**Background**

Job shops that turn valve bodies, castings and other two-sided work cannot hold it in three jaws. They need a self-centring two-jaw power chuck for 8-inch CNC lathes. The lathe's rotary hydraulic cylinder works it through a drawtube. The user shapes the gripping jaws to each job.

**Goals**

- Total grip of at least 50 kN at half the height of the top jaws, greased daily.
- Jaw travel of at least 3 mm a side.
- Speed up to 5,000 rpm, or 4,500 rpm with the top jaws set beyond the rim, with at least a third of the resting grip left.
- 45 mm bar passes through.
- Chips and coolant stay out of the drive; 50,000 clampings between strip-downs.
- One person with a hoist can fit it and connect the drawtube from the front.
- If a drive part breaks, no jaw may fly out.

**Constraints**

- Spindle nose ISO 702-1 A2-6: taper 106.375 mm at the flange, 7°7'30" a side, 14 mm high; M12 threads on a 133.4 mm circle at 60, 90, 120, 240, 270 and 300° from the 19.05 mm drive button, which stands up to 8 mm high.
- Drawtube: M60 x 2 male thread, 23.2 kN pull or push, at most 20 mm of stroke.
- Must take standard 8-inch top jaws: 1.5 mm x 60° serration, 14 mm slot, two M12 bolts 25 mm apart.
- Nothing may turn outside 250 mm diameter. At most 155 mm from spindle flange to jaw front, and 26 kg.
- Balance grade G6.3 at top speed.
- 600 a year, in batches.
- The maker is a workholding shop with sawing, CNC turning and milling, grinding, spark erosion and welding. Its suppliers cover castings, forgings, heat treatment, coating, sheet metal and standard parts.

# The design

**From 23 kN of pull to 50 kN of grip**

Each jaw gets half the pull, 11.6 kN, and must grip with 25 kN. The drive therefore has to multiply force, and friction takes a large share. The grip acts in front of the chuck and the drive pulls from behind, so each jaw also tries to tip in its guide. At speed the jaws' own mass works against the grip.

A lever for each jaw would multiply well. But its rounded end would have to pass about 30 kN to the jaw along a line. With a 10 mm radius and 30 mm width, the contact pressure is 0.418 × √(30,500 × 210,000 / (30 × 10)) ≈ 1,900 MPa, on a contact that slides at every clamping. A wedge spreads the load over flat faces, so I choose a central plunger with two sloping T-grooves, each holding a wedge on a jaw. It drives both jaws equally, inward and outward, without return springs.

**Choosing 13 degrees**

At 20° and a friction of 0.07 (4°), the wedges pull with 23.2 / tan 24° = 52 kN. Friction in the guides cuts that to about 42 kN, which is too little. At 10° the 3 mm of travel still fits in 17 mm of stroke, but each wedge then carries 47 kN instead of 38 kN.

At 13° a plunger stroke of 16 mm gives 16 × tan 13° = 3.7 mm a jaw. Each wedge pulls with 11.6 / tan 17° = 38 kN. The grip lies about 65 mm in front of the wedge's middle, and the guide reactions are about 40 mm apart, so guide friction takes 2 × 0.07 × 65 / 40 = 0.23 of the grip. That leaves 38 / 1.23 = 31 kN a jaw, or about 60 kN in all.

**Getting a 116 mm plunger past a 106 mm taper**

The groove floors start 31.5 mm from the axis, which leaves a 3.3 mm wall over the plunger's 56.4 mm bore. Wedge head, lips and slope then need a radius of nearly 58 mm at the back, so the plunger runs in a 116 mm bore.

It has to enter from the rear. If the spindle taper were ground straight into the body, its mouth would be 106 mm and the plunger could not pass. The taper therefore sits in a separate adapter, in a 170 mm recess at the body's back. The adapter also stops the plunger's rearward stroke.

The length adds up from the front: 24 mm to the bore floor, 31 mm of plunger, 16 mm of stroke, 14 mm of retaining ring and 17 mm of adapter make 102 mm. The top jaws add 35 mm.

**Jaws that tip but do not jam**

Each master jaw runs in a 35 mm way, with ribs 59 mm wide and 15 mm thick in a 62 mm undercut. The ways run straight through the body from rim to rim, so a T-slot cutter can pass. Running play is 0.04 mm.

A heel behind each wedge braces it against the jaw's back and moves in a bay in the body. It is also the safeguard: if a plunger lip breaks, the heel meets the bore's wall before the jaw has gone 1.5 mm beyond open.

Master jaws and plunger are of 20MnCr5, case-hardened to 58 HRC for sliding under load. The loaded roots of wedge and lips are drilled round before the grooves are milled. This lowers the stress there and gives the grinding wheel a run-out. The lips open by 0.25° toward the front, so that the loaded wedge bears along its length.

**Connecting the drawtube from the front**

The drawtube screws into a nut that turns freely in the plunger, so the chuck can hang still on its hoist. With the soft jaws and the cover off, a tubular wrench reaches the slots in the nut's nose. A sprung ball drops into one of twelve notches, each worth 2 / 12 = 0.17 mm of thread, and holds the setting.

The nut's flange pulls on the retaining ring, and six M8 screws carry the ring: 23.2 / 6 = 3.9 kN each, or 106 MPa. An M10 thread in the rim takes the lifting eye, with a twin opposite for balance.

**Keeping chips out and grease in**

A cover closes the middle. Its sleeve reaches 44 mm back and still overlaps the plunger by 4 mm at full stroke. Each master jaw has a step 0.3 mm under the cover, overlapping it by 1 mm when open and 4.7 mm when shut. The T-slots are closed at their inner ends.

There are no seals. A nipple in each master jaw feeds the ribs and the wedge through drillings, so fresh grease replaces what the sliding fits lose.

**Making 600 a year**

Batches don't justify closed forging dies, so every piece made in-house is cut from bar, tube or plain blanks.

- Body: 42CrMo4, turned, slotted and drilled. Ways and bore are induction-hardened, which leaves the threads soft, then ground.
- Plunger: turned, T-grooved on an angle plate, hardened and ground. Master jaws: milled, hardened and ground.
- Adapter: 42CrMo4, turned, hardened and ground on taper, spigot and faces.
- Draw nut and ring: turned from tempered 42CrMo4 tube.
- T-nuts: milled from tempered 42CrMo4 bar.
- Soft jaws: milled C45, left soft for boring. Cover: turned C45.

Screws, grease nipples, plugs and the ball detent are bought.

**Order of assembly**

1. Fit nipples and plugs to the master jaws. Pass each jaw into the bore from the rear and out into its way.
2. Join plunger, draw nut and ring with six screws, then fit the detent.
3. Push both jaws about 10 mm in from open and enter the plunger from the rear. Lead-ins catch the wedges, and the plunger drives the jaws out as it goes home.
4. Fit the adapter. Its three screws are unevenly spaced, so it goes on one way only.
5. Fit the cover, T-nuts, soft jaws and bolts, then balance.

**Check against the brief**

- Grip of 50 kN: met by calculation at about 60 kN and rated at 57.3 kN, to be tested. Poorly greased it drops to an estimated 50 kN, with no margin.
- Travel of 3 mm: met, 3.7 mm a side.
- A third of the grip at 5,000 rpm: a jaw set of about 1.64 kg at 61 mm radius throws 1.64 × 0.061 × 524² = 27 kN. Not shown: taken from the resting grip, as is usual, that leaves 31 − 27 = 4 kN, and a third is 10 kN. Only if guide friction stops opposing the wedge's 38 kN do 11 kN remain, with hardly any margin. With the soft jaws set beyond the rim, 4,500 rpm is the limit, and a jaw set throws about 25 kN, which leaves 6 kN and is too little as well. Before release each jaw set must come down to about 1.2 kg at the same radius, which the model doesn't have yet, and the grip at speed is to be tested.
- 45 mm bar: met once the soft jaws are bored to suit, as they come closer together than that when new. The smallest fixed bore is 52 mm.
- Chips and coolant: not met. The gaps are not sealed, and beside each rib one of (62 − 59) / 2 = 1.5 mm runs in from the rim. Before release each master jaw needs wipers at its outer end and under the cover, and the cover's sleeve a seal against the plunger; their room and friction have to be worked out. The model still lacks these wipers and this seal.
- 50,000 clampings: to be tested. The drive depends on daily grease.
- Fitting by one person from the front: provided for, to be tried on a lathe. The wrench, the lifting eye and the six M12 bolts are supplied separately.
- Jaw retention: the geometry traps the jaw; its strength in such an impact is to be tested.
- Spindle, drawtube and top-jaw interfaces: met in nominal size. The adapter has the 106.375 mm taper at 7.125° a side, six bolt holes on 133.4 mm and a 19.5 mm pocket, 8.5 mm deep, for the button. The draw nut has the M60 x 2 thread, and the master jaws have the 1.5 mm x 60° serration and 14 mm slot, with M12 threads 25 mm apart in the T-nuts.
- Drawtube stroke of 20 mm: met, 16 mm.
- Turning diameter of 250 mm: met with the soft jaws' longer ends inward. The body is 210 mm, and soft jaws at their outermost setting sweep 236 mm.
- Length of 155 mm: met, 137 mm.
- Mass of 26 kg: met at an estimated 23 kg.
- G6.3: allows 6.3 / 524 × 23,000 = 277 g mm. To be tested on the balancing machine.

The weak spots are the round roots of the plunger lips and the jaw ribs, where I estimate peaks of 700 to 850 MPa at full pull, still to be tested. Thicker lips would need a larger plunger, so before release plunger and master jaws must pass a fatigue test at full pull, with a margin over their whole service life: a lip that breaks at speed lets go of the work. If they crack, they need a stronger steel or peened roots and a new test, as less pull would leave even less grip at 5,000 rpm. Users should grip near mid-stroke, and three marks on the body show where that is.

design.py (build123d, millimetres) builds the pieces and their assembly, and ends with product, the parts list, where each made piece names the folder of its shop programs. Its other words: bodies: what moves as one, the first standing still; joints: a tree, each at 0 in the pose drawn; holds_by: the pair that keeps a setting, or hand, or load; stops: copies that meet at the end of a range; couples: gears, screws, belts and cables; followers: pushed along until they touch; order: each copy with the way it comes from, and how far; show: about six seconds of the product at work; stands: false if it is held, hung or bolted down; mounted: what a wall, door or bench holds; spins: how it spins; part_of: the larger machine; yearly: how many are made in a year; spec: the ratings, loads, sizes and flows of such a product.

FILE: design.py
"""Two-jaw through-hole wedge power chuck, 210 mm, for an A2-6 spindle nose."""

from math import cos, radians, sin, tan

from build123d import *


# The chuck's own frame: z is the spindle axis, z = 0 the body's face, and the jaws run along x.
# It is drawn open, with the plunger fully forward.

PITCH = {4: 0.7, 5: 0.8, 6: 1, 8: 1.25, 10: 1.5, 12: 1.75}  # ISO coarse threads
CORE = {4: 3.3, 5: 4.2, 6: 5, 8: 6.8, 10: 8.5, 12: 10.2}
CLEAR = {5: 5.5, 6: 6.6, 8: 9, 12: 13.5}
EDGE = 0.5  # small chamfers
PLAY = 0.04  # ground sliding fits
GAP = 0.5  # faces that only pass each other
ROOT = 0.5  # in the corners of the rib slots and T-slots, where the shop's square cutters leave fine steps

# Body
BODY_D, BODY_L = 210, 90
RIM_CHAMFER, CHAMFER = 2.5, 1
THROUGH_D = 52
FRONT_BORE_D = 57
BORE_D, BORE_FLOOR = 116, -24  # guides the plunger
BORE_RELIEF_D, BORE_RELIEF_W = 117, 2  # run-out for the wheel
RECESS_D, RECESS_DEPTH = 170, 5  # register of an 8 in power chuck
RECESS_FLOOR = RECESS_DEPTH - BODY_L
RING_GROOVES, RING_GROOVE_DEPTH = (98, 163), 0.5
BOLT_M, BOLT_CIRCLE = 12, 133.4  # ISO 702-1 A2-6
BOLT_ANGLES = (60, 90, 120, 240, 270, 300)
BOLT_HOLE_D, BOLT_SEAT_D, BOLT_SEAT_DEPTH = 13, 20, 13
STOP_M, STOP_CIRCLE, STOP_DEPTH = 8, 176, 15  # for work stops
CROSS_ANGLES = (60, 120, 240, 300)  # work-stop holes and cover screws
EYE_M, EYE_Z, EYE_DEPTH = 10, -44, 18  # for the lifting eye

# Guideways
WAY_W, MOUTH_X = 35, 102
RIB_SLOT_W, RIB_FRONT, RIB_BACK = 62, -20, -35
RELIEF_W, RELIEF_FLOOR = 28, -37.5
SILL_X, SILL_L, SILL_CHAMFER = 106, 18, 3  # the relief's floor is chamfered at the rim
BAY_X, BAY_FLOOR, BAY_R = 77, -61, 10  # room for the heel of each wedge
MARK_X, MARK_L, MARK_DEPTH = 73, 5, 0.3  # stroke marks beside one guideway, and the jaw's index line

# Wedge drive; its frame lies on the groove's floor at the plunger's face, with z along the groove
STROKE, WEDGE_ANGLE = 16, 13
SLOPE = tan(radians(WEDGE_ANGLE))
JAW_STROKE = STROKE * SLOPE
MARK_XS = [MARK_X - part * JAW_STROKE for part in (0, 0.5, 1)]  # open, mid-stroke and shut
WEDGE_X = 31.5
WEDGE = Location((WEDGE_X, 0, BORE_FLOOR), (0, -WEDGE_ANGLE, 0))
HEAD_T, HEAD_W, LIP_T, WEB_W, NECK_W = 8.5, 30, 10, 12, 17
WEDGE_PLAY = 0.06
HEAD_IN, HEAD_OUT, SHOULDER = WEDGE_PLAY / 2, HEAD_T - WEDGE_PLAY / 2, HEAD_T + LIP_T + GAP
WEDGE_END = -66
HEAD_END, HEAD_CLEAR = -3, 12  # run-out of the head's sides
HEEL_TIP, HEEL_ROOT, HEEL_FILLET = 54, 68, 8  # the heel braces the wedge against the jaw's back
GROOVE_END, GROOVE_FILLET = -4, 2  # the jaw's grooves: centre of their round end, along the wedge, and corners
# The loaded roots of head and lips are drilled round, and undercut the ground faces so that the wheel runs out
HEAD_ROOT_D, HEAD_ROOT_U, HEAD_ROOT_Y = 5, 10.7, 8.2
LIP_ROOT_D, LIP_ROOT_Y = 9.2, 15.8
LIP_EASE, LIP_END = 0.25, -34  # the lips open by this angle from their back end, so the loaded wedge bears all along
LEAD_ANGLE, WEDGE_LEAD, MOUTH_LEAD = 30, 1.5, 1  # lead-ins on the wedge's end and at the groove's mouth
LEAD_L = WEDGE_LEAD / tan(radians(LEAD_ANGLE))

# Master jaw
JAW_OUT, JAW_STEP_X = 103, 38.5
JAW_IN, JAW_STEP_Z = 32, -7.3  # stays close under the cover over the whole stroke
JAW_W, JAW_RIB_FRONT, JAW_RIB_BACK = WAY_W - PLAY, RIB_FRONT - PLAY / 2, RIB_BACK + PLAY / 2
RIB_W, RIB_BEVEL = 59, 3
RIB_EASE_L, RIB_EASE = 4, 0.5  # a bevel keeps the load off the inner end of each rib
PAD_W, PAD_Z = 26, -36.5
PAD_FILLET = 1  # the loaded root between the pad and the back of each rib
UNDERCUT_D, UNDERCUT_Y, UNDERCUT_Z = 4, 18.3, -18.3  # round relief at the root of each rib, widened for the cutter
SLOT_W = 14  # 8 in jaw face: slot 14, serration 1.5 x 60 deg, two M12 at 25
TEE_W, TEE_TOP, TEE_FLOOR, TEE_CHAMFER = 22, -8.5, -17, 3.5
TEE_END, TEE_END_R, SLOT_END_R = 40.5, 7, 4  # the closed inner end keeps out chips and stops the T-nut
TOOTH_PITCH, TOOTH_ANGLE, TOOTH_FLAT = 1.5, 60, 0.25
TOOTH_LINE = 1.5  # pitch line above the body's face
TOOTH_ROOT = TOOTH_PITCH / 4 / tan(radians(TOOTH_ANGLE / 2))
TOOTH_TIP = TOOTH_ROOT * (1 - 2 * TOOTH_FLAT / TOOTH_PITCH)
JAW_TEETH = round((JAW_OUT - JAW_STEP_X) / TOOTH_PITCH)
NIPPLE_M, NIPPLE_Z, NIPPLE_RECESS_D, NIPPLE_RECESS_DEPTH = 6, -27, 15, 12
NIPPLE_SEAT = JAW_OUT - NIPPLE_RECESS_DEPTH
NIPPLE_TAP, GALLERY_END = 8, 59
GREASE_D, RIB_FEED_X, RIB_FEED_Y = 3.3, 76, 22  # grease ways to the ribs
FLUTE_L, FLUTE_W, FLUTE_DEPTH, FLUTE_R = 16, 3.3, 1, 10  # closed grooves, clear of the ribs' loaded ends
FLUTE_ZS = (RIB_FRONT - FLUTE_DEPTH + FLUTE_R, RIB_BACK + FLUTE_DEPTH - FLUTE_R)
PLUG_M, PLUG_L, PLUG_TAP = 4, 4, 5.5  # close the cross drilling
# A slanted drilling feeds a closed channel across the wedge's inner face, and two ports lead on to its gripping faces
CHANNEL_AT, CHANNEL_W, CHANNEL_DEPTH = -24, 4, 1.5  # where the plunger always covers them
PORT_D, PORT_Y = 2, 12
FEED_ANGLE, FEED_L = 38, 33
CHANNEL = WEDGE * Location((0, 0, CHANNEL_AT), (0, -90, 0))
FEED = Location(CHANNEL.position, (0, -90 - FEED_ANGLE, 0))

# Soft jaw and T-nut
SOFT_L, SOFT_W, SOFT_TOP = 95, 35, 35
SOFT_H = SOFT_TOP - TOOTH_LINE
SOFT_GROOVE = 3
SOFT_TEETH = int(SOFT_L / TOOTH_PITCH) + 1
JAW_BOLT_M, JAW_BOLT_L, JAW_BOLT_PITCH, JAW_BOLT_END = 12, 30, 25, 24
JAW_BOLT_XS = (-JAW_BOLT_END, -JAW_BOLT_END - JAW_BOLT_PITCH)
JAW_SEAT_D, JAW_SEAT_DEPTH = 19, 21
TNUT_L, TNUT_W, TNUT_HEAD, TNUT_TONGUE, TNUT_CHAMFER = 46, 21, 8, 12, 3
TNUT_R, TONGUE_R, TONGUE_PLAY = 7.5, 4.5, 0.06
TNUT_X = JAW_OUT + sum(JAW_BOLT_XS) / 2

# Chip cover
COVER_D, COVER_T, COVER_FLATS = 82, 7, 66
COVER_PLAY = 0.2
SLEEVE_D, SLEEVE_END = 55.6, -44
COVER_M, COVER_SCREW_L, COVER_CIRCLE = 5, 10, 71
COVER_SEAT_D, COVER_SEAT_DEPTH, COVER_TAP = 9, 5.2, 9.5

# Plunger, draw nut and retaining ring, each with z = 0 at the plunger's back
PLUNGER_L, PLUNGER_BORE = 31, 56.4
PLUNGER_BACK = BORE_FLOOR - PLUNGER_L
RIM_RELIEF, RIM_RELIEF_ANGLE, RIM_RUNOUT = 0.3, 38, 8  # beside the grooves, where the rim springs out under load
SPIGOT_D, SPIGOT_L, SPIGOT_PLAY = 108, 2, 0.1  # centres the ring on the plunger
DRAW_M, DRAW_PITCH, DRAW_L = 60, 2, 17  # drawtube thread M60 x 2
DRAW_RELIEF_D, DRAW_RELIEF_W = 60.5, 4
NUT_D, NUT_NOSE, NUT_TAIL = 66, 10, 16
NUT_FLANGE_D, NUT_FLANGE_T = 73, 4
NUT_PLAY, NUT_FLOAT = 0.2, 0.2  # on its diameters, and endways
WRENCH_W, WRENCH_DEPTH = 8, 6  # slots for the tubular wrench
NOTCHES, NOTCH_D, NOTCH_DEPTH, NOTCH_L = 12, 4, 0.5, 11
NOTCH_R = NUT_D / 2 - NOTCH_DEPTH + NOTCH_D / 2
RING_D = 115
RING_T = PLUNGER_BACK - STROKE - RECESS_FLOOR  # the ring meets the adapter at the end of the stroke
RING_M, RING_SCREW_L, RING_CIRCLE = 8, 20, 92
RING_ANGLES = (45, 90, 135, 225, 270, 315)  # clear of the T-grooves
RING_SEAT_D, RING_SEAT_DEPTH, RING_TAP = 14, 8.5, 17
POCKET_X, POCKET_W, POCKET_DEPTH, POCKET_R = 38, 42, 11.5, 5.5  # room for the wedges
DETENT_M, DETENT_L, DETENT_BALL, DETENT_STROKE = 5, 13, 3, 0.9
DETENT_ANGLE, DETENT_Z = 67.5, -8  # between two screws
DETENT_R = NUT_D / 2 + NUT_PLAY  # the sleeve's nose
DETENT_HEAD_D, DETENT_HEAD_H, DETENT_SEAT_D = 8, 4, 8.5  # its head seats in the ring, which sets the preload
RING_BALANCE_D, RING_BALANCE_DEPTH = 9, 8.5  # opposite the detent
DETENT_PRELOAD = NUT_D / 2 - NOTCH_DEPTH - (DETENT_R - DETENT_STROKE)

# Spindle adapter for the ISO 702-1 A2-6 nose
ADAPTER_T, ADAPTER_PLAY = 17, 0.02
TAPER_D, TAPER_ANGLE = 106.375, 7.125  # diameter at the flange face, and half angle
TAPER_SMALL_D = TAPER_D - 2 * ADAPTER_T * tan(radians(TAPER_ANGLE))
BUTTON_D, BUTTON_DEPTH = 19.5, 8.5  # pocket for the drive button
ADAPTER_M, ADAPTER_SCREW_L, ADAPTER_CIRCLE = 6, 20, 150
ADAPTER_ANGLES = (15, 135, 225)  # uneven, so that it goes on one way only
ADAPTER_SEAT_D, ADAPTER_SEAT_DEPTH, ADAPTER_TAP = 11, 7, 12
JACK_M, JACK_ANGLES = 8, (165, 345)  # threads for jacking it out of the body
BALANCE_D, BALANCE_DEPTH, BALANCE_ANGLE = 11, 5, 195  # offsets the room that the button leaves in its pocket

DOWN = (Align.CENTER, Align.CENTER, Align.MAX)
UP = (Align.CENTER, Align.CENTER, Align.MIN)
LEFT = (Align.MIN, Align.CENTER)
FLIP = Rot(180, 0, 0)
HALVES = (Rot(0, 0, 0), Rot(0, 0, 180))


def on_circle(d, angles, z=0):
    return [(d / 2 * cos(radians(a)), d / 2 * sin(radians(a)), z) for a in angles]


def wedge_x(u, z):
    """Where the slope that lies u outside the groove's floor crosses the height z."""
    return WEDGE_X + u / cos(radians(WEDGE_ANGLE)) + (BORE_FLOOR - z) * SLOPE


RIB_END = wedge_x(SHOULDER, RIB_FRONT - RIB_EASE)


def slope_band(u0, u1, z0, z1):
    return [(wedge_x(u, z), z) for u, z in ((u0, z0), (u1, z0), (u1, z1), (u0, z1))]


def lead_in(u, way):
    """The corner that comes off the wedge's end at the face u; way is toward the middle of the head."""
    return [(wedge_x(u + way * off, z), z) for off, z in
            ((WEDGE_LEAD, WEDGE_END), (-WEDGE_LEAD, WEDGE_END + 2 * LEAD_L), (-WEDGE_LEAD, WEDGE_END))]


def turned(*outline):
    """Revolves a half section of (radius, z) points about z."""
    with BuildPart() as blank:
        with BuildSketch(Plane.XZ):
            Polygon(*outline, align=None)
        revolve(axis=Axis.Z)
    return blank.part


def hole(d, depth, mouth=0):
    Cylinder(d / 2, depth, align=DOWN, mode=Mode.SUBTRACT)
    if mouth:
        Cone(d / 2, d / 2 + mouth, mouth, align=DOWN, mode=Mode.SUBTRACT)


def drill_depth(m, thread):
    return thread + 2 * PITCH[m]


def tapped_hole(m, thread, mouth=0):
    hole(m, thread, mouth)
    hole(CORE[m], drill_depth(m, thread))


def screw_seat(m, through, d, depth, mouth=0):
    hole(CLEAR[m], through)
    hole(d, depth, mouth)


def serration(count):
    """The gaps between the teeth, from x = 0 toward -x, with the pitch line on z = 0."""
    with BuildPart() as gaps:
        with BuildSketch(Plane.XZ):
            half = (TOOTH_PITCH - TOOTH_FLAT) / 2
            with Locations([(-i * TOOTH_PITCH, 0) for i in range(count)]):
                Polygon((0, -TOOTH_ROOT), (half, TOOTH_TIP), (-half, TOOTH_TIP), align=None)
        extrude(amount=WAY_W, both=True)
    return gaps.part


def scribed_line(length):
    """A V groove in the face z = 0, from the origin along y."""
    with BuildPart() as line:
        with BuildSketch(Plane.XZ):
            RegularPolygon(MARK_DEPTH, 4)
        extrude(amount=-length)
    return line.part


def make_body():
    r, back = BODY_D / 2, -BODY_L
    with BuildPart() as body:
        add(turned(
            (FRONT_BORE_D / 2, -COVER_T), (COVER_D / 2, -COVER_T), (COVER_D / 2, 0), (r - RIM_CHAMFER, 0),
            (r, -RIM_CHAMFER), (r, back + RIM_CHAMFER), (r - RIM_CHAMFER, back), (RECESS_D / 2 + EDGE, back),
            (RECESS_D / 2, back + EDGE), (RECESS_D / 2, RECESS_FLOOR), (BORE_D / 2 + EDGE, RECESS_FLOOR),
            (BORE_D / 2, RECESS_FLOOR + EDGE), (BORE_D / 2, BORE_FLOOR), (FRONT_BORE_D / 2, BORE_FLOOR)))
        with Locations((0, 0, BORE_FLOOR)):
            hole(BORE_RELIEF_D, BORE_RELIEF_W)
        for d in RING_GROOVES:
            v = RING_GROOVE_DEPTH
            add(turned((d / 2 - v, 0), (d / 2, -v), (d / 2 + v, 0)), mode=Mode.SUBTRACT)
        with BuildSketch(Plane.YZ):  # both guideways, in line
            Rectangle(WAY_W, -2 * RIB_FRONT)
            Rectangle(RELIEF_W, -2 * RELIEF_FLOOR)
            with Locations((0, (RIB_FRONT + RIB_BACK) / 2)):
                RectangleRounded(RIB_SLOT_W, RIB_FRONT - RIB_BACK, ROOT)
        extrude(amount=r, both=True, mode=Mode.SUBTRACT)
        with BuildSketch():  # their mouths are chamfered at the rim
            with PolarLocations(MOUTH_X + WAY_W / 2, 2):
                RegularPolygon(WAY_W, 4)
        extrude(amount=RIB_FRONT, mode=Mode.SUBTRACT)
        with BuildSketch(Plane.XY.offset(RIB_BACK)):
            with PolarLocations(SILL_X, 2):
                SlotCenterToCenter(SILL_L, 2 * (SILL_CHAMFER + RIB_BACK - RELIEF_FLOOR), rotation=90)
        extrude(amount=RELIEF_FLOOR - RIB_BACK - SILL_CHAMFER + EDGE, taper=45, mode=Mode.SUBTRACT)
        with BuildSketch():
            RectangleRounded(2 * BAY_X, RELIEF_W, BAY_R)
        extrude(amount=BAY_FLOOR, mode=Mode.SUBTRACT)
        with Locations([(x, -WAY_W / 2 - MARK_L, 0) for x in MARK_XS]):
            add(scribed_line(2 * MARK_L), mode=Mode.SUBTRACT)
        with Locations(on_circle(BOLT_CIRCLE, BOLT_ANGLES)):
            hole(BOLT_HOLE_D, BODY_L)
            hole(BOLT_SEAT_D, BOLT_SEAT_DEPTH, EDGE)
        with Locations(on_circle(STOP_CIRCLE, CROSS_ANGLES)):
            tapped_hole(STOP_M, STOP_DEPTH, EDGE)
        with Locations(on_circle(COVER_CIRCLE, CROSS_ANGLES, -COVER_T)):
            tapped_hole(COVER_M, COVER_TAP)
        with Locations([Pos(p) * FLIP for p in on_circle(ADAPTER_CIRCLE, ADAPTER_ANGLES, RECESS_FLOOR)]):
            tapped_hole(ADAPTER_M, ADAPTER_TAP)
        with Locations([half * Location((0, r, EYE_Z), (-90, 0, 0)) for half in HALVES]):
            tapped_hole(EYE_M, EYE_DEPTH, CHAMFER)
    return body.part


def lip_groove():
    """The groove in each side of the wedge, from the centre of its round end toward -z."""
    with BuildPart() as groove:
        with BuildSketch(Plane.XZ):
            SlotCenterPoint((0, WEDGE_END / 2), (0, 0), SHOULDER - HEAD_OUT)
        extrude(amount=RIB_W / 2, both=True)
        fillet([e for e in groove.edges() if abs(e.center().Y) > RIB_W / 4], GROOVE_FILLET)
    return groove.part


def t_slot():
    """From its closed end at x = 0 outward."""
    with BuildPart() as slot:
        for z, width in ((TEE_FLOOR, TEE_W - 2 * TEE_CHAMFER), (TEE_FLOOR + TEE_CHAMFER, TEE_W), (TEE_TOP, TEE_W)):
            with BuildSketch(Plane.XY.offset(z)):
                RectangleRounded(JAW_OUT, width, TEE_END_R, align=LEFT)
        loft(ruled=True)
        fillet(slot.edges().group_by(Axis.Z)[-1], ROOT)
        with BuildSketch(Plane.XY.offset(TEE_FLOOR)):
            RectangleRounded(JAW_OUT, SLOT_W, SLOT_END_R, align=LEFT)
        extrude(amount=-2 * TEE_FLOOR)
    return slot.part


def make_master_jaw():
    side, tip, bevel = JAW_W / 2, TOOTH_LINE + TOOTH_TIP, JAW_OUT - RIB_BEVEL
    with BuildPart() as jaw:
        with BuildSketch(Plane.XZ):  # block, stepped for the cover, and the wedge's head
            Polygon((JAW_IN, JAW_RIB_BACK), (JAW_OUT, JAW_RIB_BACK), (JAW_OUT, tip), (JAW_STEP_X, tip),
                    (JAW_STEP_X, JAW_STEP_Z), (JAW_IN, JAW_STEP_Z), align=None)
            Polygon(*slope_band(HEAD_IN, HEAD_OUT, WEDGE_END, JAW_RIB_BACK), align=None)
        extrude(amount=side, both=True)
        with BuildSketch(Plane.XY.offset(JAW_RIB_BACK)):  # ribs, bevelled to stay inside the rim
            Polygon((JAW_IN, -RIB_W / 2), (bevel, -RIB_W / 2), (JAW_OUT, -side), (JAW_OUT, side),
                    (bevel, RIB_W / 2), (JAW_IN, RIB_W / 2), align=None)
        extrude(amount=JAW_RIB_FRONT - JAW_RIB_BACK)
        with BuildSketch(Plane.XZ) as heel:  # the pad, which runs on into the heel
            Polygon((JAW_IN, WEDGE_END), (HEEL_TIP, WEDGE_END), (HEEL_ROOT, PAD_Z), (JAW_OUT, PAD_Z),
                    (JAW_OUT, JAW_RIB_BACK), (JAW_IN, JAW_RIB_BACK), align=None)
            fillet(heel.vertices().sort_by_distance((HEEL_ROOT, PAD_Z, 0))[0], HEEL_FILLET)
        extrude(amount=PAD_W / 2, both=True)
        with BuildSketch(Plane.XZ):  # the wedge's inner face
            Polygon(*slope_band(-WEDGE_X, HEAD_IN, WEDGE_END, RIB_FRONT), align=None)
            Polygon(*lead_in(HEAD_IN, 1), align=None)
        extrude(amount=RIB_W, both=True, mode=Mode.SUBTRACT)
        for hand in (1, -1):
            with BuildSketch(Plane.XZ.offset(-hand * side)):  # the ribs end clear of the plunger
                Polygon((0, RIB_BACK), (wedge_x(SHOULDER, RIB_BACK), RIB_BACK), (RIB_END, RIB_FRONT - RIB_EASE),
                        (RIB_END + RIB_EASE_L, RIB_FRONT), (0, RIB_FRONT), align=None)
            extrude(amount=-hand * RIB_W, mode=Mode.SUBTRACT)
            add(WEDGE * Pos((HEAD_OUT + SHOULDER) / 2, hand * (WEB_W + RIB_W) / 2, GROOVE_END) * lip_groove(), mode=Mode.SUBTRACT)
            with BuildSketch(Plane(WEDGE * Location((HEAD_T / 2, hand * HEAD_W / 2, 0), (90, 0, 0)))):  # side of the head
                SlotCenterPoint((0, WEDGE_END / 2), (0, HEAD_END), HEAD_CLEAR)
            extrude(amount=-hand * RIB_W, mode=Mode.SUBTRACT)
            with Locations(WEDGE * Pos(HEAD_ROOT_U, hand * HEAD_ROOT_Y, GROOVE_END)):
                hole(HEAD_ROOT_D, -WEDGE_END)
            with BuildSketch(Plane.XZ.offset(-hand * (NECK_W / 2 - GAP))):  # lead-in on the gripping face
                Polygon(*lead_in(HEAD_OUT, -1)[::-1], align=None)
            extrude(amount=-hand * RIB_W, mode=Mode.SUBTRACT)
            with BuildSketch(Plane.YZ):  # relief at the rib's root
                with Locations(Location((hand * UNDERCUT_Y, UNDERCUT_Z), 90 - hand * 45)):
                    SlotCenterPoint((UNDERCUT_D, 0), (0, 0), UNDERCUT_D)
            extrude(amount=JAW_OUT, mode=Mode.SUBTRACT)
            with BuildSketch(Plane.XZ.offset(-hand * RIB_FEED_Y)):  # grease grooves in both faces of the rib
                with Locations([(RIB_FEED_X, z) for z in FLUTE_ZS]):
                    SlotCenterToCenter(FLUTE_L, 2 * FLUTE_R)
            extrude(amount=FLUTE_W / 2, both=True, mode=Mode.SUBTRACT)
        backs = jaw.edges().filter_by(Axis.X).filter_by_position(Axis.Z, RIB_BACK, RIB_BACK + PLAY)
        fillet(backs.filter_by_position(Axis.Y, -RELIEF_W / 2, RELIEF_W / 2), PAD_FILLET)  # roots of the ribs at the pad
        add(Pos(TEE_END, 0, 0) * t_slot(), mode=Mode.SUBTRACT)
        add(Pos(JAW_OUT - TOOTH_PITCH / 2, 0, TOOTH_LINE) * serration(JAW_TEETH), mode=Mode.SUBTRACT)
        add(Location((MARK_X, -side, -MARK_L / 2), (90, 0, 0)) * scribed_line(MARK_L), mode=Mode.SUBTRACT)
        with Locations(Location((JAW_OUT, 0, NIPPLE_Z), (0, 90, 0))):  # nipple recess and grease gallery
            hole(NIPPLE_RECESS_D, NIPPLE_RECESS_DEPTH, EDGE)
            hole(NIPPLE_M, NIPPLE_RECESS_DEPTH + NIPPLE_TAP)
            hole(CORE[NIPPLE_M], JAW_OUT - GALLERY_END)
        with Locations(plug_places()):  # grease ways to the ribs
            hole(GREASE_D, RIB_W / 2)
            hole(PLUG_M, PLUG_TAP)
        with Locations([(RIB_FEED_X, hand * RIB_FEED_Y, RIB_FRONT) for hand in (1, -1)]):
            hole(GREASE_D, RIB_FRONT - RIB_BACK)
        with Locations(FEED):  # and to the wedge
            hole(GREASE_D, FEED_L)
        with BuildSketch(Plane(CHANNEL)):
            SlotCenterToCenter(2 * PORT_Y, CHANNEL_W, rotation=90)
        extrude(amount=-CHANNEL_DEPTH, mode=Mode.SUBTRACT)
        with Locations([CHANNEL * Pos(0, hand * PORT_Y) for hand in (1, -1)]):
            hole(PORT_D, HEAD_T)
    return jaw.part


def plug_places():
    return [Location((RIB_FEED_X, hand * RIB_W / 2, NIPPLE_Z), (-90 * hand, 0, 0)) for hand in (1, -1)]


def make_soft_jaw():
    """Its origin is the outer end of the pitch line."""
    with BuildPart() as jaw:
        with Locations((-SOFT_L / 2, 0, -TOOTH_TIP)):
            Box(SOFT_L, SOFT_W, SOFT_H + TOOTH_TIP, align=UP)
        chamfer(jaw.edges().filter_by(Axis.Z), EDGE)
        chamfer(jaw.edges().group_by(Axis.Z)[-1], EDGE)
        Box(2 * SOFT_L, SLOT_W, 2 * SOFT_GROOVE, mode=Mode.SUBTRACT)
        add(FLIP * serration(SOFT_TEETH), mode=Mode.SUBTRACT)
        with Locations([(x, 0, SOFT_H) for x in JAW_BOLT_XS]):
            screw_seat(JAW_BOLT_M, SOFT_H, JAW_SEAT_D, JAW_SEAT_DEPTH, EDGE)
    return jaw.part


def make_t_nut():
    """Its shoulders lie on z = 0."""
    with BuildPart() as nut:
        with BuildSketch():
            RectangleRounded(TNUT_L, TNUT_W, TNUT_R)
        extrude(amount=-TNUT_HEAD)
        chamfer(nut.edges().group_by(Axis.Z)[0], TNUT_CHAMFER)
        with BuildSketch():
            RectangleRounded(TNUT_L, SLOT_W - TONGUE_PLAY, TONGUE_R)
        extrude(amount=TNUT_TONGUE)
        with GridLocations(JAW_BOLT_PITCH, 0, 2, 1):
            Hole(JAW_BOLT_M / 2)
    return nut.part


def make_cover():
    r, bore, sleeve = (COVER_D - COVER_PLAY) / 2, THROUGH_D / 2, SLEEVE_D / 2
    with BuildPart() as cover:
        add(turned((bore, SLEEVE_END + EDGE), (bore + EDGE, SLEEVE_END), (sleeve - EDGE, SLEEVE_END),
                   (sleeve, SLEEVE_END + EDGE), (sleeve, -COVER_T), (r - CHAMFER, -COVER_T), (r, CHAMFER - COVER_T),
                   (r, 0), (bore + EDGE, 0), (bore, -EDGE)))
        Box(COVER_FLATS, COVER_D, -SLEEVE_END, align=DOWN, mode=Mode.INTERSECT)  # flats clear the master jaws
        with Locations(on_circle(COVER_CIRCLE, CROSS_ANGLES)):
            screw_seat(COVER_M, COVER_T, COVER_SEAT_D, COVER_SEAT_DEPTH)
    return cover.part


def make_plunger():
    r, bore, seat, c = (BORE_D - PLAY) / 2, PLUNGER_BORE / 2, (NUT_D + NUT_PLAY) / 2, CHAMFER
    spigot, step = (SPIGOT_D - SPIGOT_PLAY) / 2, SPIGOT_L + GAP
    ease = -LIP_END * tan(radians(LIP_EASE))
    with BuildPart() as plunger:
        add(turned((seat, c), (seat + c, 0), (spigot - EDGE, 0), (spigot, EDGE), (spigot, step), (r - c, step), (r, step + c),
                   (r, PLUNGER_L - c), (r - c, PLUNGER_L), (bore + EDGE, PLUNGER_L), (bore, PLUNGER_L - EDGE),
                   (bore, NUT_NOSE + GAP), (seat, NUT_NOSE + GAP)))
        for half in HALVES:
            groove = half * Pos(0, 0, -PLUNGER_BACK) * WEDGE
            with BuildSketch(Plane(groove * Rot(90, 0, 0))):  # head of the T-groove, between floor and lips
                Polygon((0, 2 * LIP_END), (HEAD_T - ease, 2 * LIP_END), (HEAD_T + 2 * ease, -LIP_END), (0, -LIP_END), align=None)
            extrude(amount=LIP_ROOT_Y, both=True, mode=Mode.SUBTRACT)
            with BuildSketch(Plane(groove)):  # its round roots, its neck, and the flat over its lips
                with Locations((HEAD_T / 2, LIP_ROOT_Y), (HEAD_T / 2, -LIP_ROOT_Y)):
                    Circle(LIP_ROOT_D / 2)
                with Locations((HEAD_T + LIP_T, 0)):
                    Rectangle(HEAD_T + 2 * LIP_T, NECK_W)
                    Rectangle(LIP_T, BORE_D, align=LEFT)
            extrude(amount=2 * PLUNGER_L, both=True, mode=Mode.SUBTRACT)
            with BuildSketch(Plane(half * Pos(wedge_x(HEAD_T / 2, BORE_FLOOR), 0, PLUNGER_L))):  # its mouth
                SlotCenterToCenter(2 * LIP_ROOT_Y, HEAD_T + 2 * MOUTH_LEAD, rotation=90)
            extrude(amount=-HEAD_T / 2, taper=LEAD_ANGLE, mode=Mode.SUBTRACT)
            with BuildSketch(Plane(half)):
                SlotArc(Edge.make_circle(r - RIM_RELIEF + RIM_RUNOUT, start_angle=-RIM_RELIEF_ANGLE, end_angle=RIM_RELIEF_ANGLE),
                        2 * RIM_RUNOUT)
            extrude(amount=PLUNGER_L, mode=Mode.SUBTRACT)
        with Locations([Pos(p) * FLIP for p in on_circle(RING_CIRCLE, RING_ANGLES)]):
            tapped_hole(RING_M, RING_TAP)
    return plunger.part


def make_draw_nut():
    r, flange, bore, thread, relief = NUT_D / 2, NUT_FLANGE_D / 2, THROUGH_D / 2, DRAW_M / 2, DRAW_RELIEF_D / 2
    back, e = -NUT_TAIL, EDGE
    thread_end = back + DRAW_L
    with BuildPart() as nut:
        add(turned((thread, back + e), (thread + e, back), (r - e, back), (r, back + e), (r, -NUT_FLANGE_T),
                   (flange - e, -NUT_FLANGE_T), (flange, e - NUT_FLANGE_T), (flange, 0), (r, 0), (r, NUT_NOSE - e),
                   (r - e, NUT_NOSE), (bore, NUT_NOSE), (bore, thread_end + DRAW_RELIEF_W),
                   (relief, thread_end + DRAW_RELIEF_W), (relief, thread_end), (thread, thread_end)))
        with Locations((0, 0, NUT_NOSE)):
            Box(NUT_FLANGE_D, WRENCH_W, WRENCH_DEPTH, align=DOWN, mode=Mode.SUBTRACT)
            Box(WRENCH_W, NUT_FLANGE_D, WRENCH_DEPTH, align=DOWN, mode=Mode.SUBTRACT)
        with Locations((0, 0, back)), PolarLocations(NOTCH_R, NOTCHES):
            Cylinder(NOTCH_D / 2, NOTCH_L, align=UP, mode=Mode.SUBTRACT)
    return nut.part


def make_ring():
    r, bore, recess = RING_D / 2, NUT_D / 2 + NUT_PLAY, NUT_FLANGE_D / 2 + NUT_PLAY
    seat, back, rim, e = -NUT_FLANGE_T - NUT_FLOAT, -RING_T, SPIGOT_D / 2, EDGE
    with BuildPart() as ring:
        add(turned((bore, back + e), (bore + e, back), (r - e, back), (r, back + e), (r, SPIGOT_L - e), (r - e, SPIGOT_L),
                   (rim + e, SPIGOT_L), (rim, SPIGOT_L - e), (rim, 0), (recess, 0), (recess, seat), (bore + e, seat),
                   (bore, seat - e)))
        with BuildSketch():
            with PolarLocations(POCKET_X, 2):
                RectangleRounded(POCKET_W, POCKET_W, POCKET_R, align=LEFT)
        extrude(amount=POCKET_DEPTH, both=True, mode=Mode.SUBTRACT)
        with Locations([Pos(p) * FLIP for p in on_circle(RING_CIRCLE, RING_ANGLES, back)]):
            screw_seat(RING_M, RING_T, RING_SEAT_D, RING_SEAT_DEPTH)
        with Locations(Rot(0, 0, DETENT_ANGLE) * Location((r, 0, DETENT_Z), (0, 90, 0))):
            hole(DETENT_M, r - THROUGH_D / 2)
            hole(DETENT_SEAT_D, r - DETENT_R - DETENT_L)
        with Locations(Rot(0, 0, DETENT_ANGLE) * Pos(-RING_CIRCLE / 2, 0, back) * FLIP):
            hole(RING_BALANCE_D, RING_BALANCE_DEPTH)
    return ring.part


def make_adapter():
    """Its face for the spindle lies on z = 0."""
    r, c = (RECESS_D - ADAPTER_PLAY) / 2, CHAMFER
    with BuildPart() as adapter:
        add(turned((TAPER_D / 2, 0), (r - c, 0), (r, c), (r, ADAPTER_T - c), (r - c, ADAPTER_T),
                   (TAPER_SMALL_D / 2, ADAPTER_T)))
        add(turned((0, 0), (TAPER_D / 2 + c, 0), (TAPER_D / 2 - c, 2 * c), (0, 2 * c)), mode=Mode.SUBTRACT)
        with Locations(on_circle(BOLT_CIRCLE, BOLT_ANGLES)):
            Hole(CLEAR[BOLT_M] / 2)
        with Locations(Pos(BOLT_CIRCLE / 2, 0, 0) * FLIP):
            hole(BUTTON_D, BUTTON_DEPTH)
        with Locations(Rot(0, 0, BALANCE_ANGLE) * Pos(BOLT_CIRCLE / 2, 0, 0) * FLIP):
            hole(BALANCE_D, BALANCE_DEPTH)
        with Locations(on_circle(ADAPTER_CIRCLE, JACK_ANGLES)):
            Hole(JACK_M / 2)
        with Locations([Pos(p) * FLIP for p in on_circle(ADAPTER_CIRCLE, ADAPTER_ANGLES)]):
            screw_seat(ADAPTER_M, ADAPTER_T, ADAPTER_SEAT_D, ADAPTER_SEAT_DEPTH)
    return adapter.part


# Bought parts; the cap screws are of class 12.9
CAP_HEADS = {5: (8.5, 4), 6: (10, 5), 8: (13, 6), 12: (18, 10)}  # ISO 4762: head and key
NIPPLE_THREAD, NIPPLE_AF, NIPPLE_HEX = 5.5, 7, 3  # DIN 71412 A


def make_cap_screw(m, length):
    head, key = CAP_HEADS[m]
    with BuildPart() as screw:
        add(turned((0, -length), (m / 2 - 0.6, -length), (m / 2, 0.6 - length), (m / 2, 0), (head / 2, 0),
                   (head / 2, 0.9 * m), (head / 2 - 0.1 * m, m), (0, m)))
        with BuildSketch(Plane.XY.offset(m)):
            RegularPolygon(key / 2, 6, major_radius=False)
        extrude(amount=-0.55 * m, mode=Mode.SUBTRACT)
    return screw.part


def make_plug():
    with BuildPart() as plug:
        Cylinder(PLUG_M / 2, PLUG_L, align=DOWN)
        chamfer(plug.edges().sort_by(Axis.Z)[0], EDGE)
        with BuildSketch():
            RegularPolygon(PLUG_M / 4, 6, major_radius=False)
        extrude(amount=-1.5, mode=Mode.SUBTRACT)
    return plug.part


def make_nipple():
    """Its hexagon stands on z = 0."""
    with BuildPart() as nipple:
        add(turned((1.25, -NIPPLE_THREAD), (2.4, -NIPPLE_THREAD), (3, 0.6 - NIPPLE_THREAD), (3, NIPPLE_HEX), (2.45, 4.4),
                   (2.45, 5.8), (3.25, 6.8), (3.25, 7.9), (1.6, 10.5), (1, 10.5), (1, 10), (0, 10), (0, 0), (1.25, 0)))
        with BuildSketch():
            RegularPolygon(NIPPLE_AF / 2, 6, major_radius=False, rotation=30)
        extrude(amount=NIPPLE_HEX)
        Cylinder(1.25, NIPPLE_HEX, align=UP, mode=Mode.SUBTRACT)
        with Locations((0, 0, 9.6)):
            Sphere(0.9)  # the ball that closes it
    return nipple.part


def make_detent_sleeve():
    """Its nose lies on z = 0; the spring inside is left undrawn."""
    r, bore, head, top = DETENT_M / 2, DETENT_BALL / 2 + 0.05, DETENT_HEAD_D / 2, -DETENT_L - DETENT_HEAD_H
    with BuildPart() as sleeve:
        add(turned((0, top), (head - 0.4, top), (head, top + 0.4), (head, -DETENT_L), (r, -DETENT_L), (r, -0.4), (r - 0.4, 0),
                   (1.46, 0), (1.46, -0.18), (bore, -0.18), (bore, -8.6), (0, -8.6)))
        with BuildSketch(Plane.XY.offset(top)):
            RegularPolygon(DETENT_M / 4, 6, major_radius=False)
        extrude(amount=2, mode=Mode.SUBTRACT)
    return sleeve.part


def make_detent_ball():
    with BuildPart() as ball:
        with Locations((0, 0, DETENT_STROKE - DETENT_BALL / 2)):
            Sphere(DETENT_BALL / 2)
    return ball.part


CHUCK = Location((0, 0, BODY_D / 2), (90, 0, 0))
JAWS = [CHUCK * half for half in HALVES]
SOFT = Pos(JAW_OUT, 0, TOOTH_LINE)
DRAW = CHUCK * Pos(0, 0, PLUNGER_BACK)
DETENT = DRAW * Rot(0, 0, DETENT_ANGLE) * Location((DETENT_R, 0, DETENT_Z), (0, -90, 0))
ADAPTER = CHUCK * Pos(0, 0, RECESS_FLOOR - ADAPTER_T)

if __name__ == "__main__":
    master_jaw, soft_jaw, t_nut, nipple, plug = make_master_jaw(), make_soft_jaw(), make_t_nut(), make_nipple(), make_plug()
    jaw_bolt = make_cap_screw(JAW_BOLT_M, JAW_BOLT_L)
    cover_screw = make_cap_screw(COVER_M, COVER_SCREW_L)
    ring_screw = make_cap_screw(RING_M, RING_SCREW_L)
    adapter_screw = make_cap_screw(ADAPTER_M, ADAPTER_SCREW_L)
    assembly = Compound(children=[
        CHUCK * make_body(),  # Body-1
        *[jaw * master_jaw for jaw in JAWS],  # Master jaw
        *[jaw * SOFT * soft_jaw for jaw in JAWS],  # Soft jaw
        *[jaw * Pos(TNUT_X, 0, TEE_TOP) * t_nut for jaw in JAWS],  # T-nut
        *[jaw * SOFT * Pos(x, 0, SOFT_H - JAW_SEAT_DEPTH) * jaw_bolt for jaw in JAWS for x in JAW_BOLT_XS],  # Jaw bolt
        *[jaw * Location((NIPPLE_SEAT, 0, NIPPLE_Z), (0, 90, 0)) * nipple for jaw in JAWS],  # Grease nipple
        *[jaw * place * plug for jaw in JAWS for place in plug_places()],  # Grease plug, thread lock
        CHUCK * make_cover(),  # Chip cover-1
        *[CHUCK * Pos(p) * cover_screw for p in on_circle(COVER_CIRCLE, CROSS_ANGLES, -COVER_SEAT_DEPTH)],  # Cover screw
        DRAW * make_plunger(),  # Wedge plunger-1
        DRAW * Rot(0, 0, DETENT_ANGLE) * make_draw_nut(),  # Draw nut-1
        DRAW * make_ring(),  # Retaining ring-1
        *[DRAW * Pos(p) * FLIP * ring_screw for p in on_circle(RING_CIRCLE, RING_ANGLES, RING_SEAT_DEPTH - RING_T)],  # Ring screw, thread lock
        DETENT * make_detent_sleeve(),  # Detent sleeve, thread lock-1
        DETENT * Pos(0, 0, -DETENT_PRELOAD) * make_detent_ball(),  # Detent ball-1
        ADAPTER * make_adapter(),  # Spindle adapter-1
        *[ADAPTER * Pos(p) * FLIP * adapter_screw for p in on_circle(ADAPTER_CIRCLE, ADAPTER_ANGLES, ADAPTER_SEAT_DEPTH)],  # Adapter screw
    ])


def copies(name, *numbers):
    return [f"{name}-{n}" for n in numbers]


def jaw_bodies(n):
    return {f"jaw {n}": [f"Master jaw-{n}", f"Grease nipple-{n}", *copies("Grease plug, thread lock", 2 * n - 1, 2 * n)],
            f"T-nut {n}": [f"T-nut-{n}"], f"soft jaw {n}": [f"Soft jaw-{n}"],
            **{f"bolt {k}": [f"Jaw bolt-{k}"] for k in (2 * n - 1, 2 * n)}}


def jaw_setting(n, way):
    """With both bolts a turn loose the soft jaw lifts out of the serrations, and slides with its T-nut to another tooth."""
    # In use it seats at whole teeth, from 2 in to 9 out, where the T-nut is flush; it can also be turned end for end
    bolts = {k: [way * (JAW_OUT + x), 0, BODY_D / 2] for k, x in zip((2 * n - 1, 2 * n), JAW_BOLT_XS)}
    loose, at, teeth = {f"slacken {k}": 360 for k in bolts}, [way * TNUT_X, 0, BODY_D / 2], [f"Soft jaw-{n}", f"Master jaw-{n}"]
    return [{"name": f"set jaw {n}", "type": "slide", "on": f"jaw {n}", "moves": f"T-nut {n}", "at": at, "axis": [way, 0, 0],
             "range": [SET_IN, TAKE_OFF], "comes_out": True, "after": {**loose, f"lift {n}": LIFT}, "holds_by": teeth},
            {"name": f"lift {n}", "type": "slide", "on": f"T-nut {n}", "moves": f"soft jaw {n}", "at": at, "axis": FRONT,
             "range": [0, LIFT], "after": loose, "holds_by": [f"Jaw bolt-{2 * n}", f"Soft jaw-{n}"]},
            *[{"name": f"slacken {k}", "type": "screw", "on": f"T-nut {n}", "moves": f"bolt {k}", "at": place, "axis": FRONT,
               "pitch": PITCH[JAW_BOLT_M], "range": [0, 360 * BOLT_TURNS], "comes_out": True} for k, place in bolts.items()]]


PULL, GRIP = 23200, 57300  # newtons at the drawtube, and at both jaws together
# At top speed a jaw throws 27 kN against the 38 kN that its greased wedge holds, which leaves over a third of the rated grip
RPM = 5000  # with the soft jaws inside the rim; 4500 with them set further out
FRONT, REAR = [0, -1, 0], [0, 1, 0]
CENTRE = [0, 0, BODY_D / 2]
DETENT_OUT = [cos(radians(DETENT_ANGLE)), 0, sin(radians(DETENT_ANGLE))]
DETENT_UNIT = "ball plunger M5 x 13 with socket head, steel, 6 to 12 N"
RING_SCREWS = copies("Ring screw, thread lock", 1, 2, 3, 4, 5, 6)
SIDES = ((1, 1), (2, -1))  # each jaw's number, and the way along x in which it opens
SET_IN = TEE_END + TNUT_L / 2 - TNUT_X  # the T-nut meets the closed end of its slot
TAKE_OFF = JAW_OUT + TNUT_L / 2 - TNUT_X  # it leaves the open end, when the jaws are changed
LIFT = PITCH[JAW_BOLT_M]  # of a soft jaw whose bolts are a turn loose
BOLT_TURNS = 12  # take a jaw bolt out of its T-nut
GREASE_OUTLETS = ((Pos(RIB_FEED_X, RIB_FEED_Y, RIB_FRONT - 2 * FLUTE_DEPTH), 3),  # at a rib's face, and the wedge's gripping face
                  (WEDGE * Pos(HEAD_OUT - 1, PORT_Y, CHANNEL_AT), CHANNEL_DEPTH))
BRING_IN = 56  # a master jaw this far inward passes through the bore

product = {
    "name": "Two-jaw hydraulic power chuck, 210 mm",
    "yearly": 600,
    "part_of": "CNC lathe",
    "stands": False,
    "mounted": ["Spindle adapter-1"],  # six M12 bolts, fitted at the lathe, clamp body and adapter to the spindle
    "pieces": {
        "Body": {"folder": "body", "material": "alloy steel 42CrMo4", "finish": "ground steel"},
        "Master jaw": {"folder": "master_jaw", "material": "case-hardening steel 20MnCr5", "finish": "ground steel"},
        "Soft jaw": {"folder": "soft_jaw", "material": "steel C45", "finish": "bright steel"},
        "T-nut": {"folder": "t_nut", "material": "alloy steel 42CrMo4", "finish": "blackened steel"},
        "Chip cover": {"folder": "cover", "material": "steel C45", "finish": "blackened steel"},
        "Wedge plunger": {"folder": "plunger", "material": "case-hardening steel 20MnCr5", "finish": "ground steel"},
        "Draw nut": {"folder": "draw_nut", "material": "alloy steel 42CrMo4", "finish": "blackened steel"},
        "Retaining ring": {"folder": "ring", "material": "alloy steel 42CrMo4", "finish": "blackened steel"},
        "Spindle adapter": {"folder": "adapter", "material": "alloy steel 42CrMo4", "finish": "ground steel"},
        "Jaw bolt": {"bought": f"ISO4762 M{JAW_BOLT_M}x{JAW_BOLT_L}", "finish": "blackened steel"},
        "Cover screw": {"bought": f"ISO4762 M{COVER_M}x{COVER_SCREW_L}", "finish": "blackened steel"},
        "Ring screw, thread lock": {"bought": f"ISO4762 M{RING_M}x{RING_SCREW_L}", "finish": "blackened steel"},
        "Adapter screw": {"bought": f"ISO4762 M{ADAPTER_M}x{ADAPTER_SCREW_L}", "finish": "blackened steel"},
        "Grease plug, thread lock": {"bought": f"ISO4026 M{PLUG_M}x{PLUG_L}", "finish": "blackened steel"},
        "Grease nipple": {"bought": "grease nipple M6, DIN 71412 A, straight", "material": "zinc steel",
                          "finish": "zinc steel", "grams": 3.1,
                          "threads": [{"male": True, "d": NIPPLE_M, "pitch": PITCH[NIPPLE_M],
                                       "from": [0, 0, -NIPPLE_THREAD], "to": [0, 0, 0]}]},
        "Detent sleeve, thread lock": {"bought": DETENT_UNIT, "material": "mild steel", "finish": "blackened steel", "grams": 3,
                                       "threads": [{"male": True, "d": DETENT_M, "pitch": PITCH[DETENT_M],
                                                    "from": [0, 0, -DETENT_L], "to": [0, 0, 0]}]},
        "Detent ball": {"bought": DETENT_UNIT, "material": "hardened steel", "finish": "hardened steel", "grams": 0.1},
    },
    "bodies": {
        "body": ["Body-1"],
        "plunger": ["Wedge plunger-1", "Retaining ring-1", "Detent sleeve, thread lock-1", *RING_SCREWS],
        "nut": ["Draw nut-1"],
        "ball": ["Detent ball-1"],
        **jaw_bodies(1), **jaw_bodies(2),
    },
    "joints": [
        {"name": "draw", "type": "slide", "on": "body", "moves": "plunger", "at": CENTRE, "axis": REAR, "range": [0, STROKE]},
        *[{"name": f"grip {n}", "type": "slide", "on": "body", "moves": f"jaw {n}", "at": [way * RIB_FEED_X, -NIPPLE_Z, BODY_D / 2],
           "axis": [-way, 0, 0], "range": [0, JAW_STROKE]} for n, way in SIDES],
        *jaw_setting(*SIDES[0]), *jaw_setting(*SIDES[1]),
        {"name": "set nut", "type": "hinge", "on": "plunger", "moves": "nut", "at": DRAW.position, "axis": REAR,
         "holds_by": ["Detent ball-1", "Draw nut-1"]},
        {"name": "detent", "type": "slide", "on": "plunger", "moves": "ball", "at": DETENT.position, "axis": DETENT_OUT,
         "range": [-DETENT_PRELOAD, DETENT_STROKE - DETENT_PRELOAD]},
    ],
    # The jaws have no stops of their own: the plunger ends their stroke, or in use the work does
    "stops": [{"joint": "draw", "at": 0, "between": ["Wedge plunger-1", "Body-1"]},
              {"joint": "draw", "at": STROKE, "between": ["Retaining ring-1", "Spindle adapter-1"]},
              *[{"joint": f"set jaw {n}", "at": SET_IN, "between": [f"T-nut-{n}", f"Master jaw-{n}"]} for n, _ in SIDES]],
    "couples": [{"follows": f"grip {n}", "drive": "draw", "ratio": SLOPE, "between": [f"Master jaw-{n}", "Wedge plunger-1"]}
                for n, _ in SIDES],
    "followers": [{"joint": "detent", "between": ["Detent ball-1", "Draw nut-1"], "toward": -1}],
    "order": [
        {"put": ["Body-1"]},
        *[step for n, way in SIDES for step in (
            {"group": f"master jaw {n}", "steps": [
                {"put": [f"Master jaw-{n}"]},
                {"put": [f"Grease nipple-{n}"], "from": [way, 0, 0], "travel": 25},
                {"put": [f"Grease plug, thread lock-{2 * n - 1}"], "from": [0, 0, way], "travel": 10},
                {"put": [f"Grease plug, thread lock-{2 * n}"], "from": [0, 0, -way], "travel": 10}]},
            {"put": [f"@master jaw {n}"], "path": [[-way * BRING_IN, 0, 0], [0, 100, 0]]})],
        {"group": "plunger", "steps": [
            {"put": ["Wedge plunger-1"]},
            {"put": ["Draw nut-1"], "from": REAR, "travel": 20},
            {"put": ["Retaining ring-1"], "from": REAR, "travel": 25},
            {"put": RING_SCREWS, "from": REAR, "travel": 35},
            {"put": ["Detent sleeve, thread lock-1", "Detent ball-1"], "from": DETENT_OUT, "travel": 30}]},
        # The plunger takes the wedges with both jaws pushed about 10 in, and drives them out as it goes home
        {"put": ["@plunger"], "from": REAR, "travel": 80},
        {"put": ["Spindle adapter-1"], "from": REAR, "travel": 20},
        {"put": copies("Adapter screw", 1, 2, 3), "from": REAR, "travel": 35},
        {"put": ["Chip cover-1"], "from": FRONT, "travel": 55},
        {"put": copies("Cover screw", 1, 2, 3, 4), "from": FRONT, "travel": 25},
        *[{"put": [f"T-nut-{n}"], "from": [way, 0, 0], "travel": 70} for n, way in SIDES],
        {"put": copies("Soft jaw", 1, 2), "from": FRONT, "travel": 20},
        {"put": copies("Jaw bolt", 1, 2, 3, 4), "from": FRONT, "travel": 60},
    ],
    "spins": {"axis": REAR, "at": CENTRE},  # it doesn't spin freely: the lathe's spindle carries and turns it
    "show": [{"move": {"draw": STROKE}, "seconds": 1.5}, {"move": {"spin": 720}, "seconds": 3},
             {"move": {"draw": 0}, "seconds": 1.5}],
    "spec": {
        "size": [BODY_D, SOFT_TOP - RECESS_FLOOR + ADAPTER_T, BODY_D],
        "grams": 23000,
        "rpm": RPM,
        "mates": [["Spindle adapter-1", "A2-6 chuck"], ["Body-1", "power chuck 8 in"], ["Master jaw-1", "jaw 8 in"],
                  ["Draw nut-1", "M60x2"]],
        # The grease is lost through the sliding fits, which have no seals
        "flows": [{"of": "grease", "bore": bore, "in": (jaw * Pos(NIPPLE_SEAT - NIPPLE_TAP, 0, NIPPLE_Z)).position,
                   "out": (jaw * outlet).position} for jaw in JAWS for outlet, bore in GREASE_OUTLETS],
        # The fluid is in the lathe's cylinder, whose drawtube pulls the draw nut; the chuck holds no oil
        "work": [{"drive": "draw", "by": "fluid", "rated": PULL, "out": "grip 1", "travel": JAW_STROKE, "newtons": GRIP / 2}],
        "loads": [{"on": "Draw nut-1", "newtons": PULL, "way": REAR},
                  *[{"on": f"Soft jaw-{n}", "newtons": GRIP / 2, "way": [way, 0, 0],
                     "at": [way * (JAW_OUT - SOFT_L), -SOFT_TOP / 2, BODY_D / 2]} for n, way in SIDES]],
    },
}
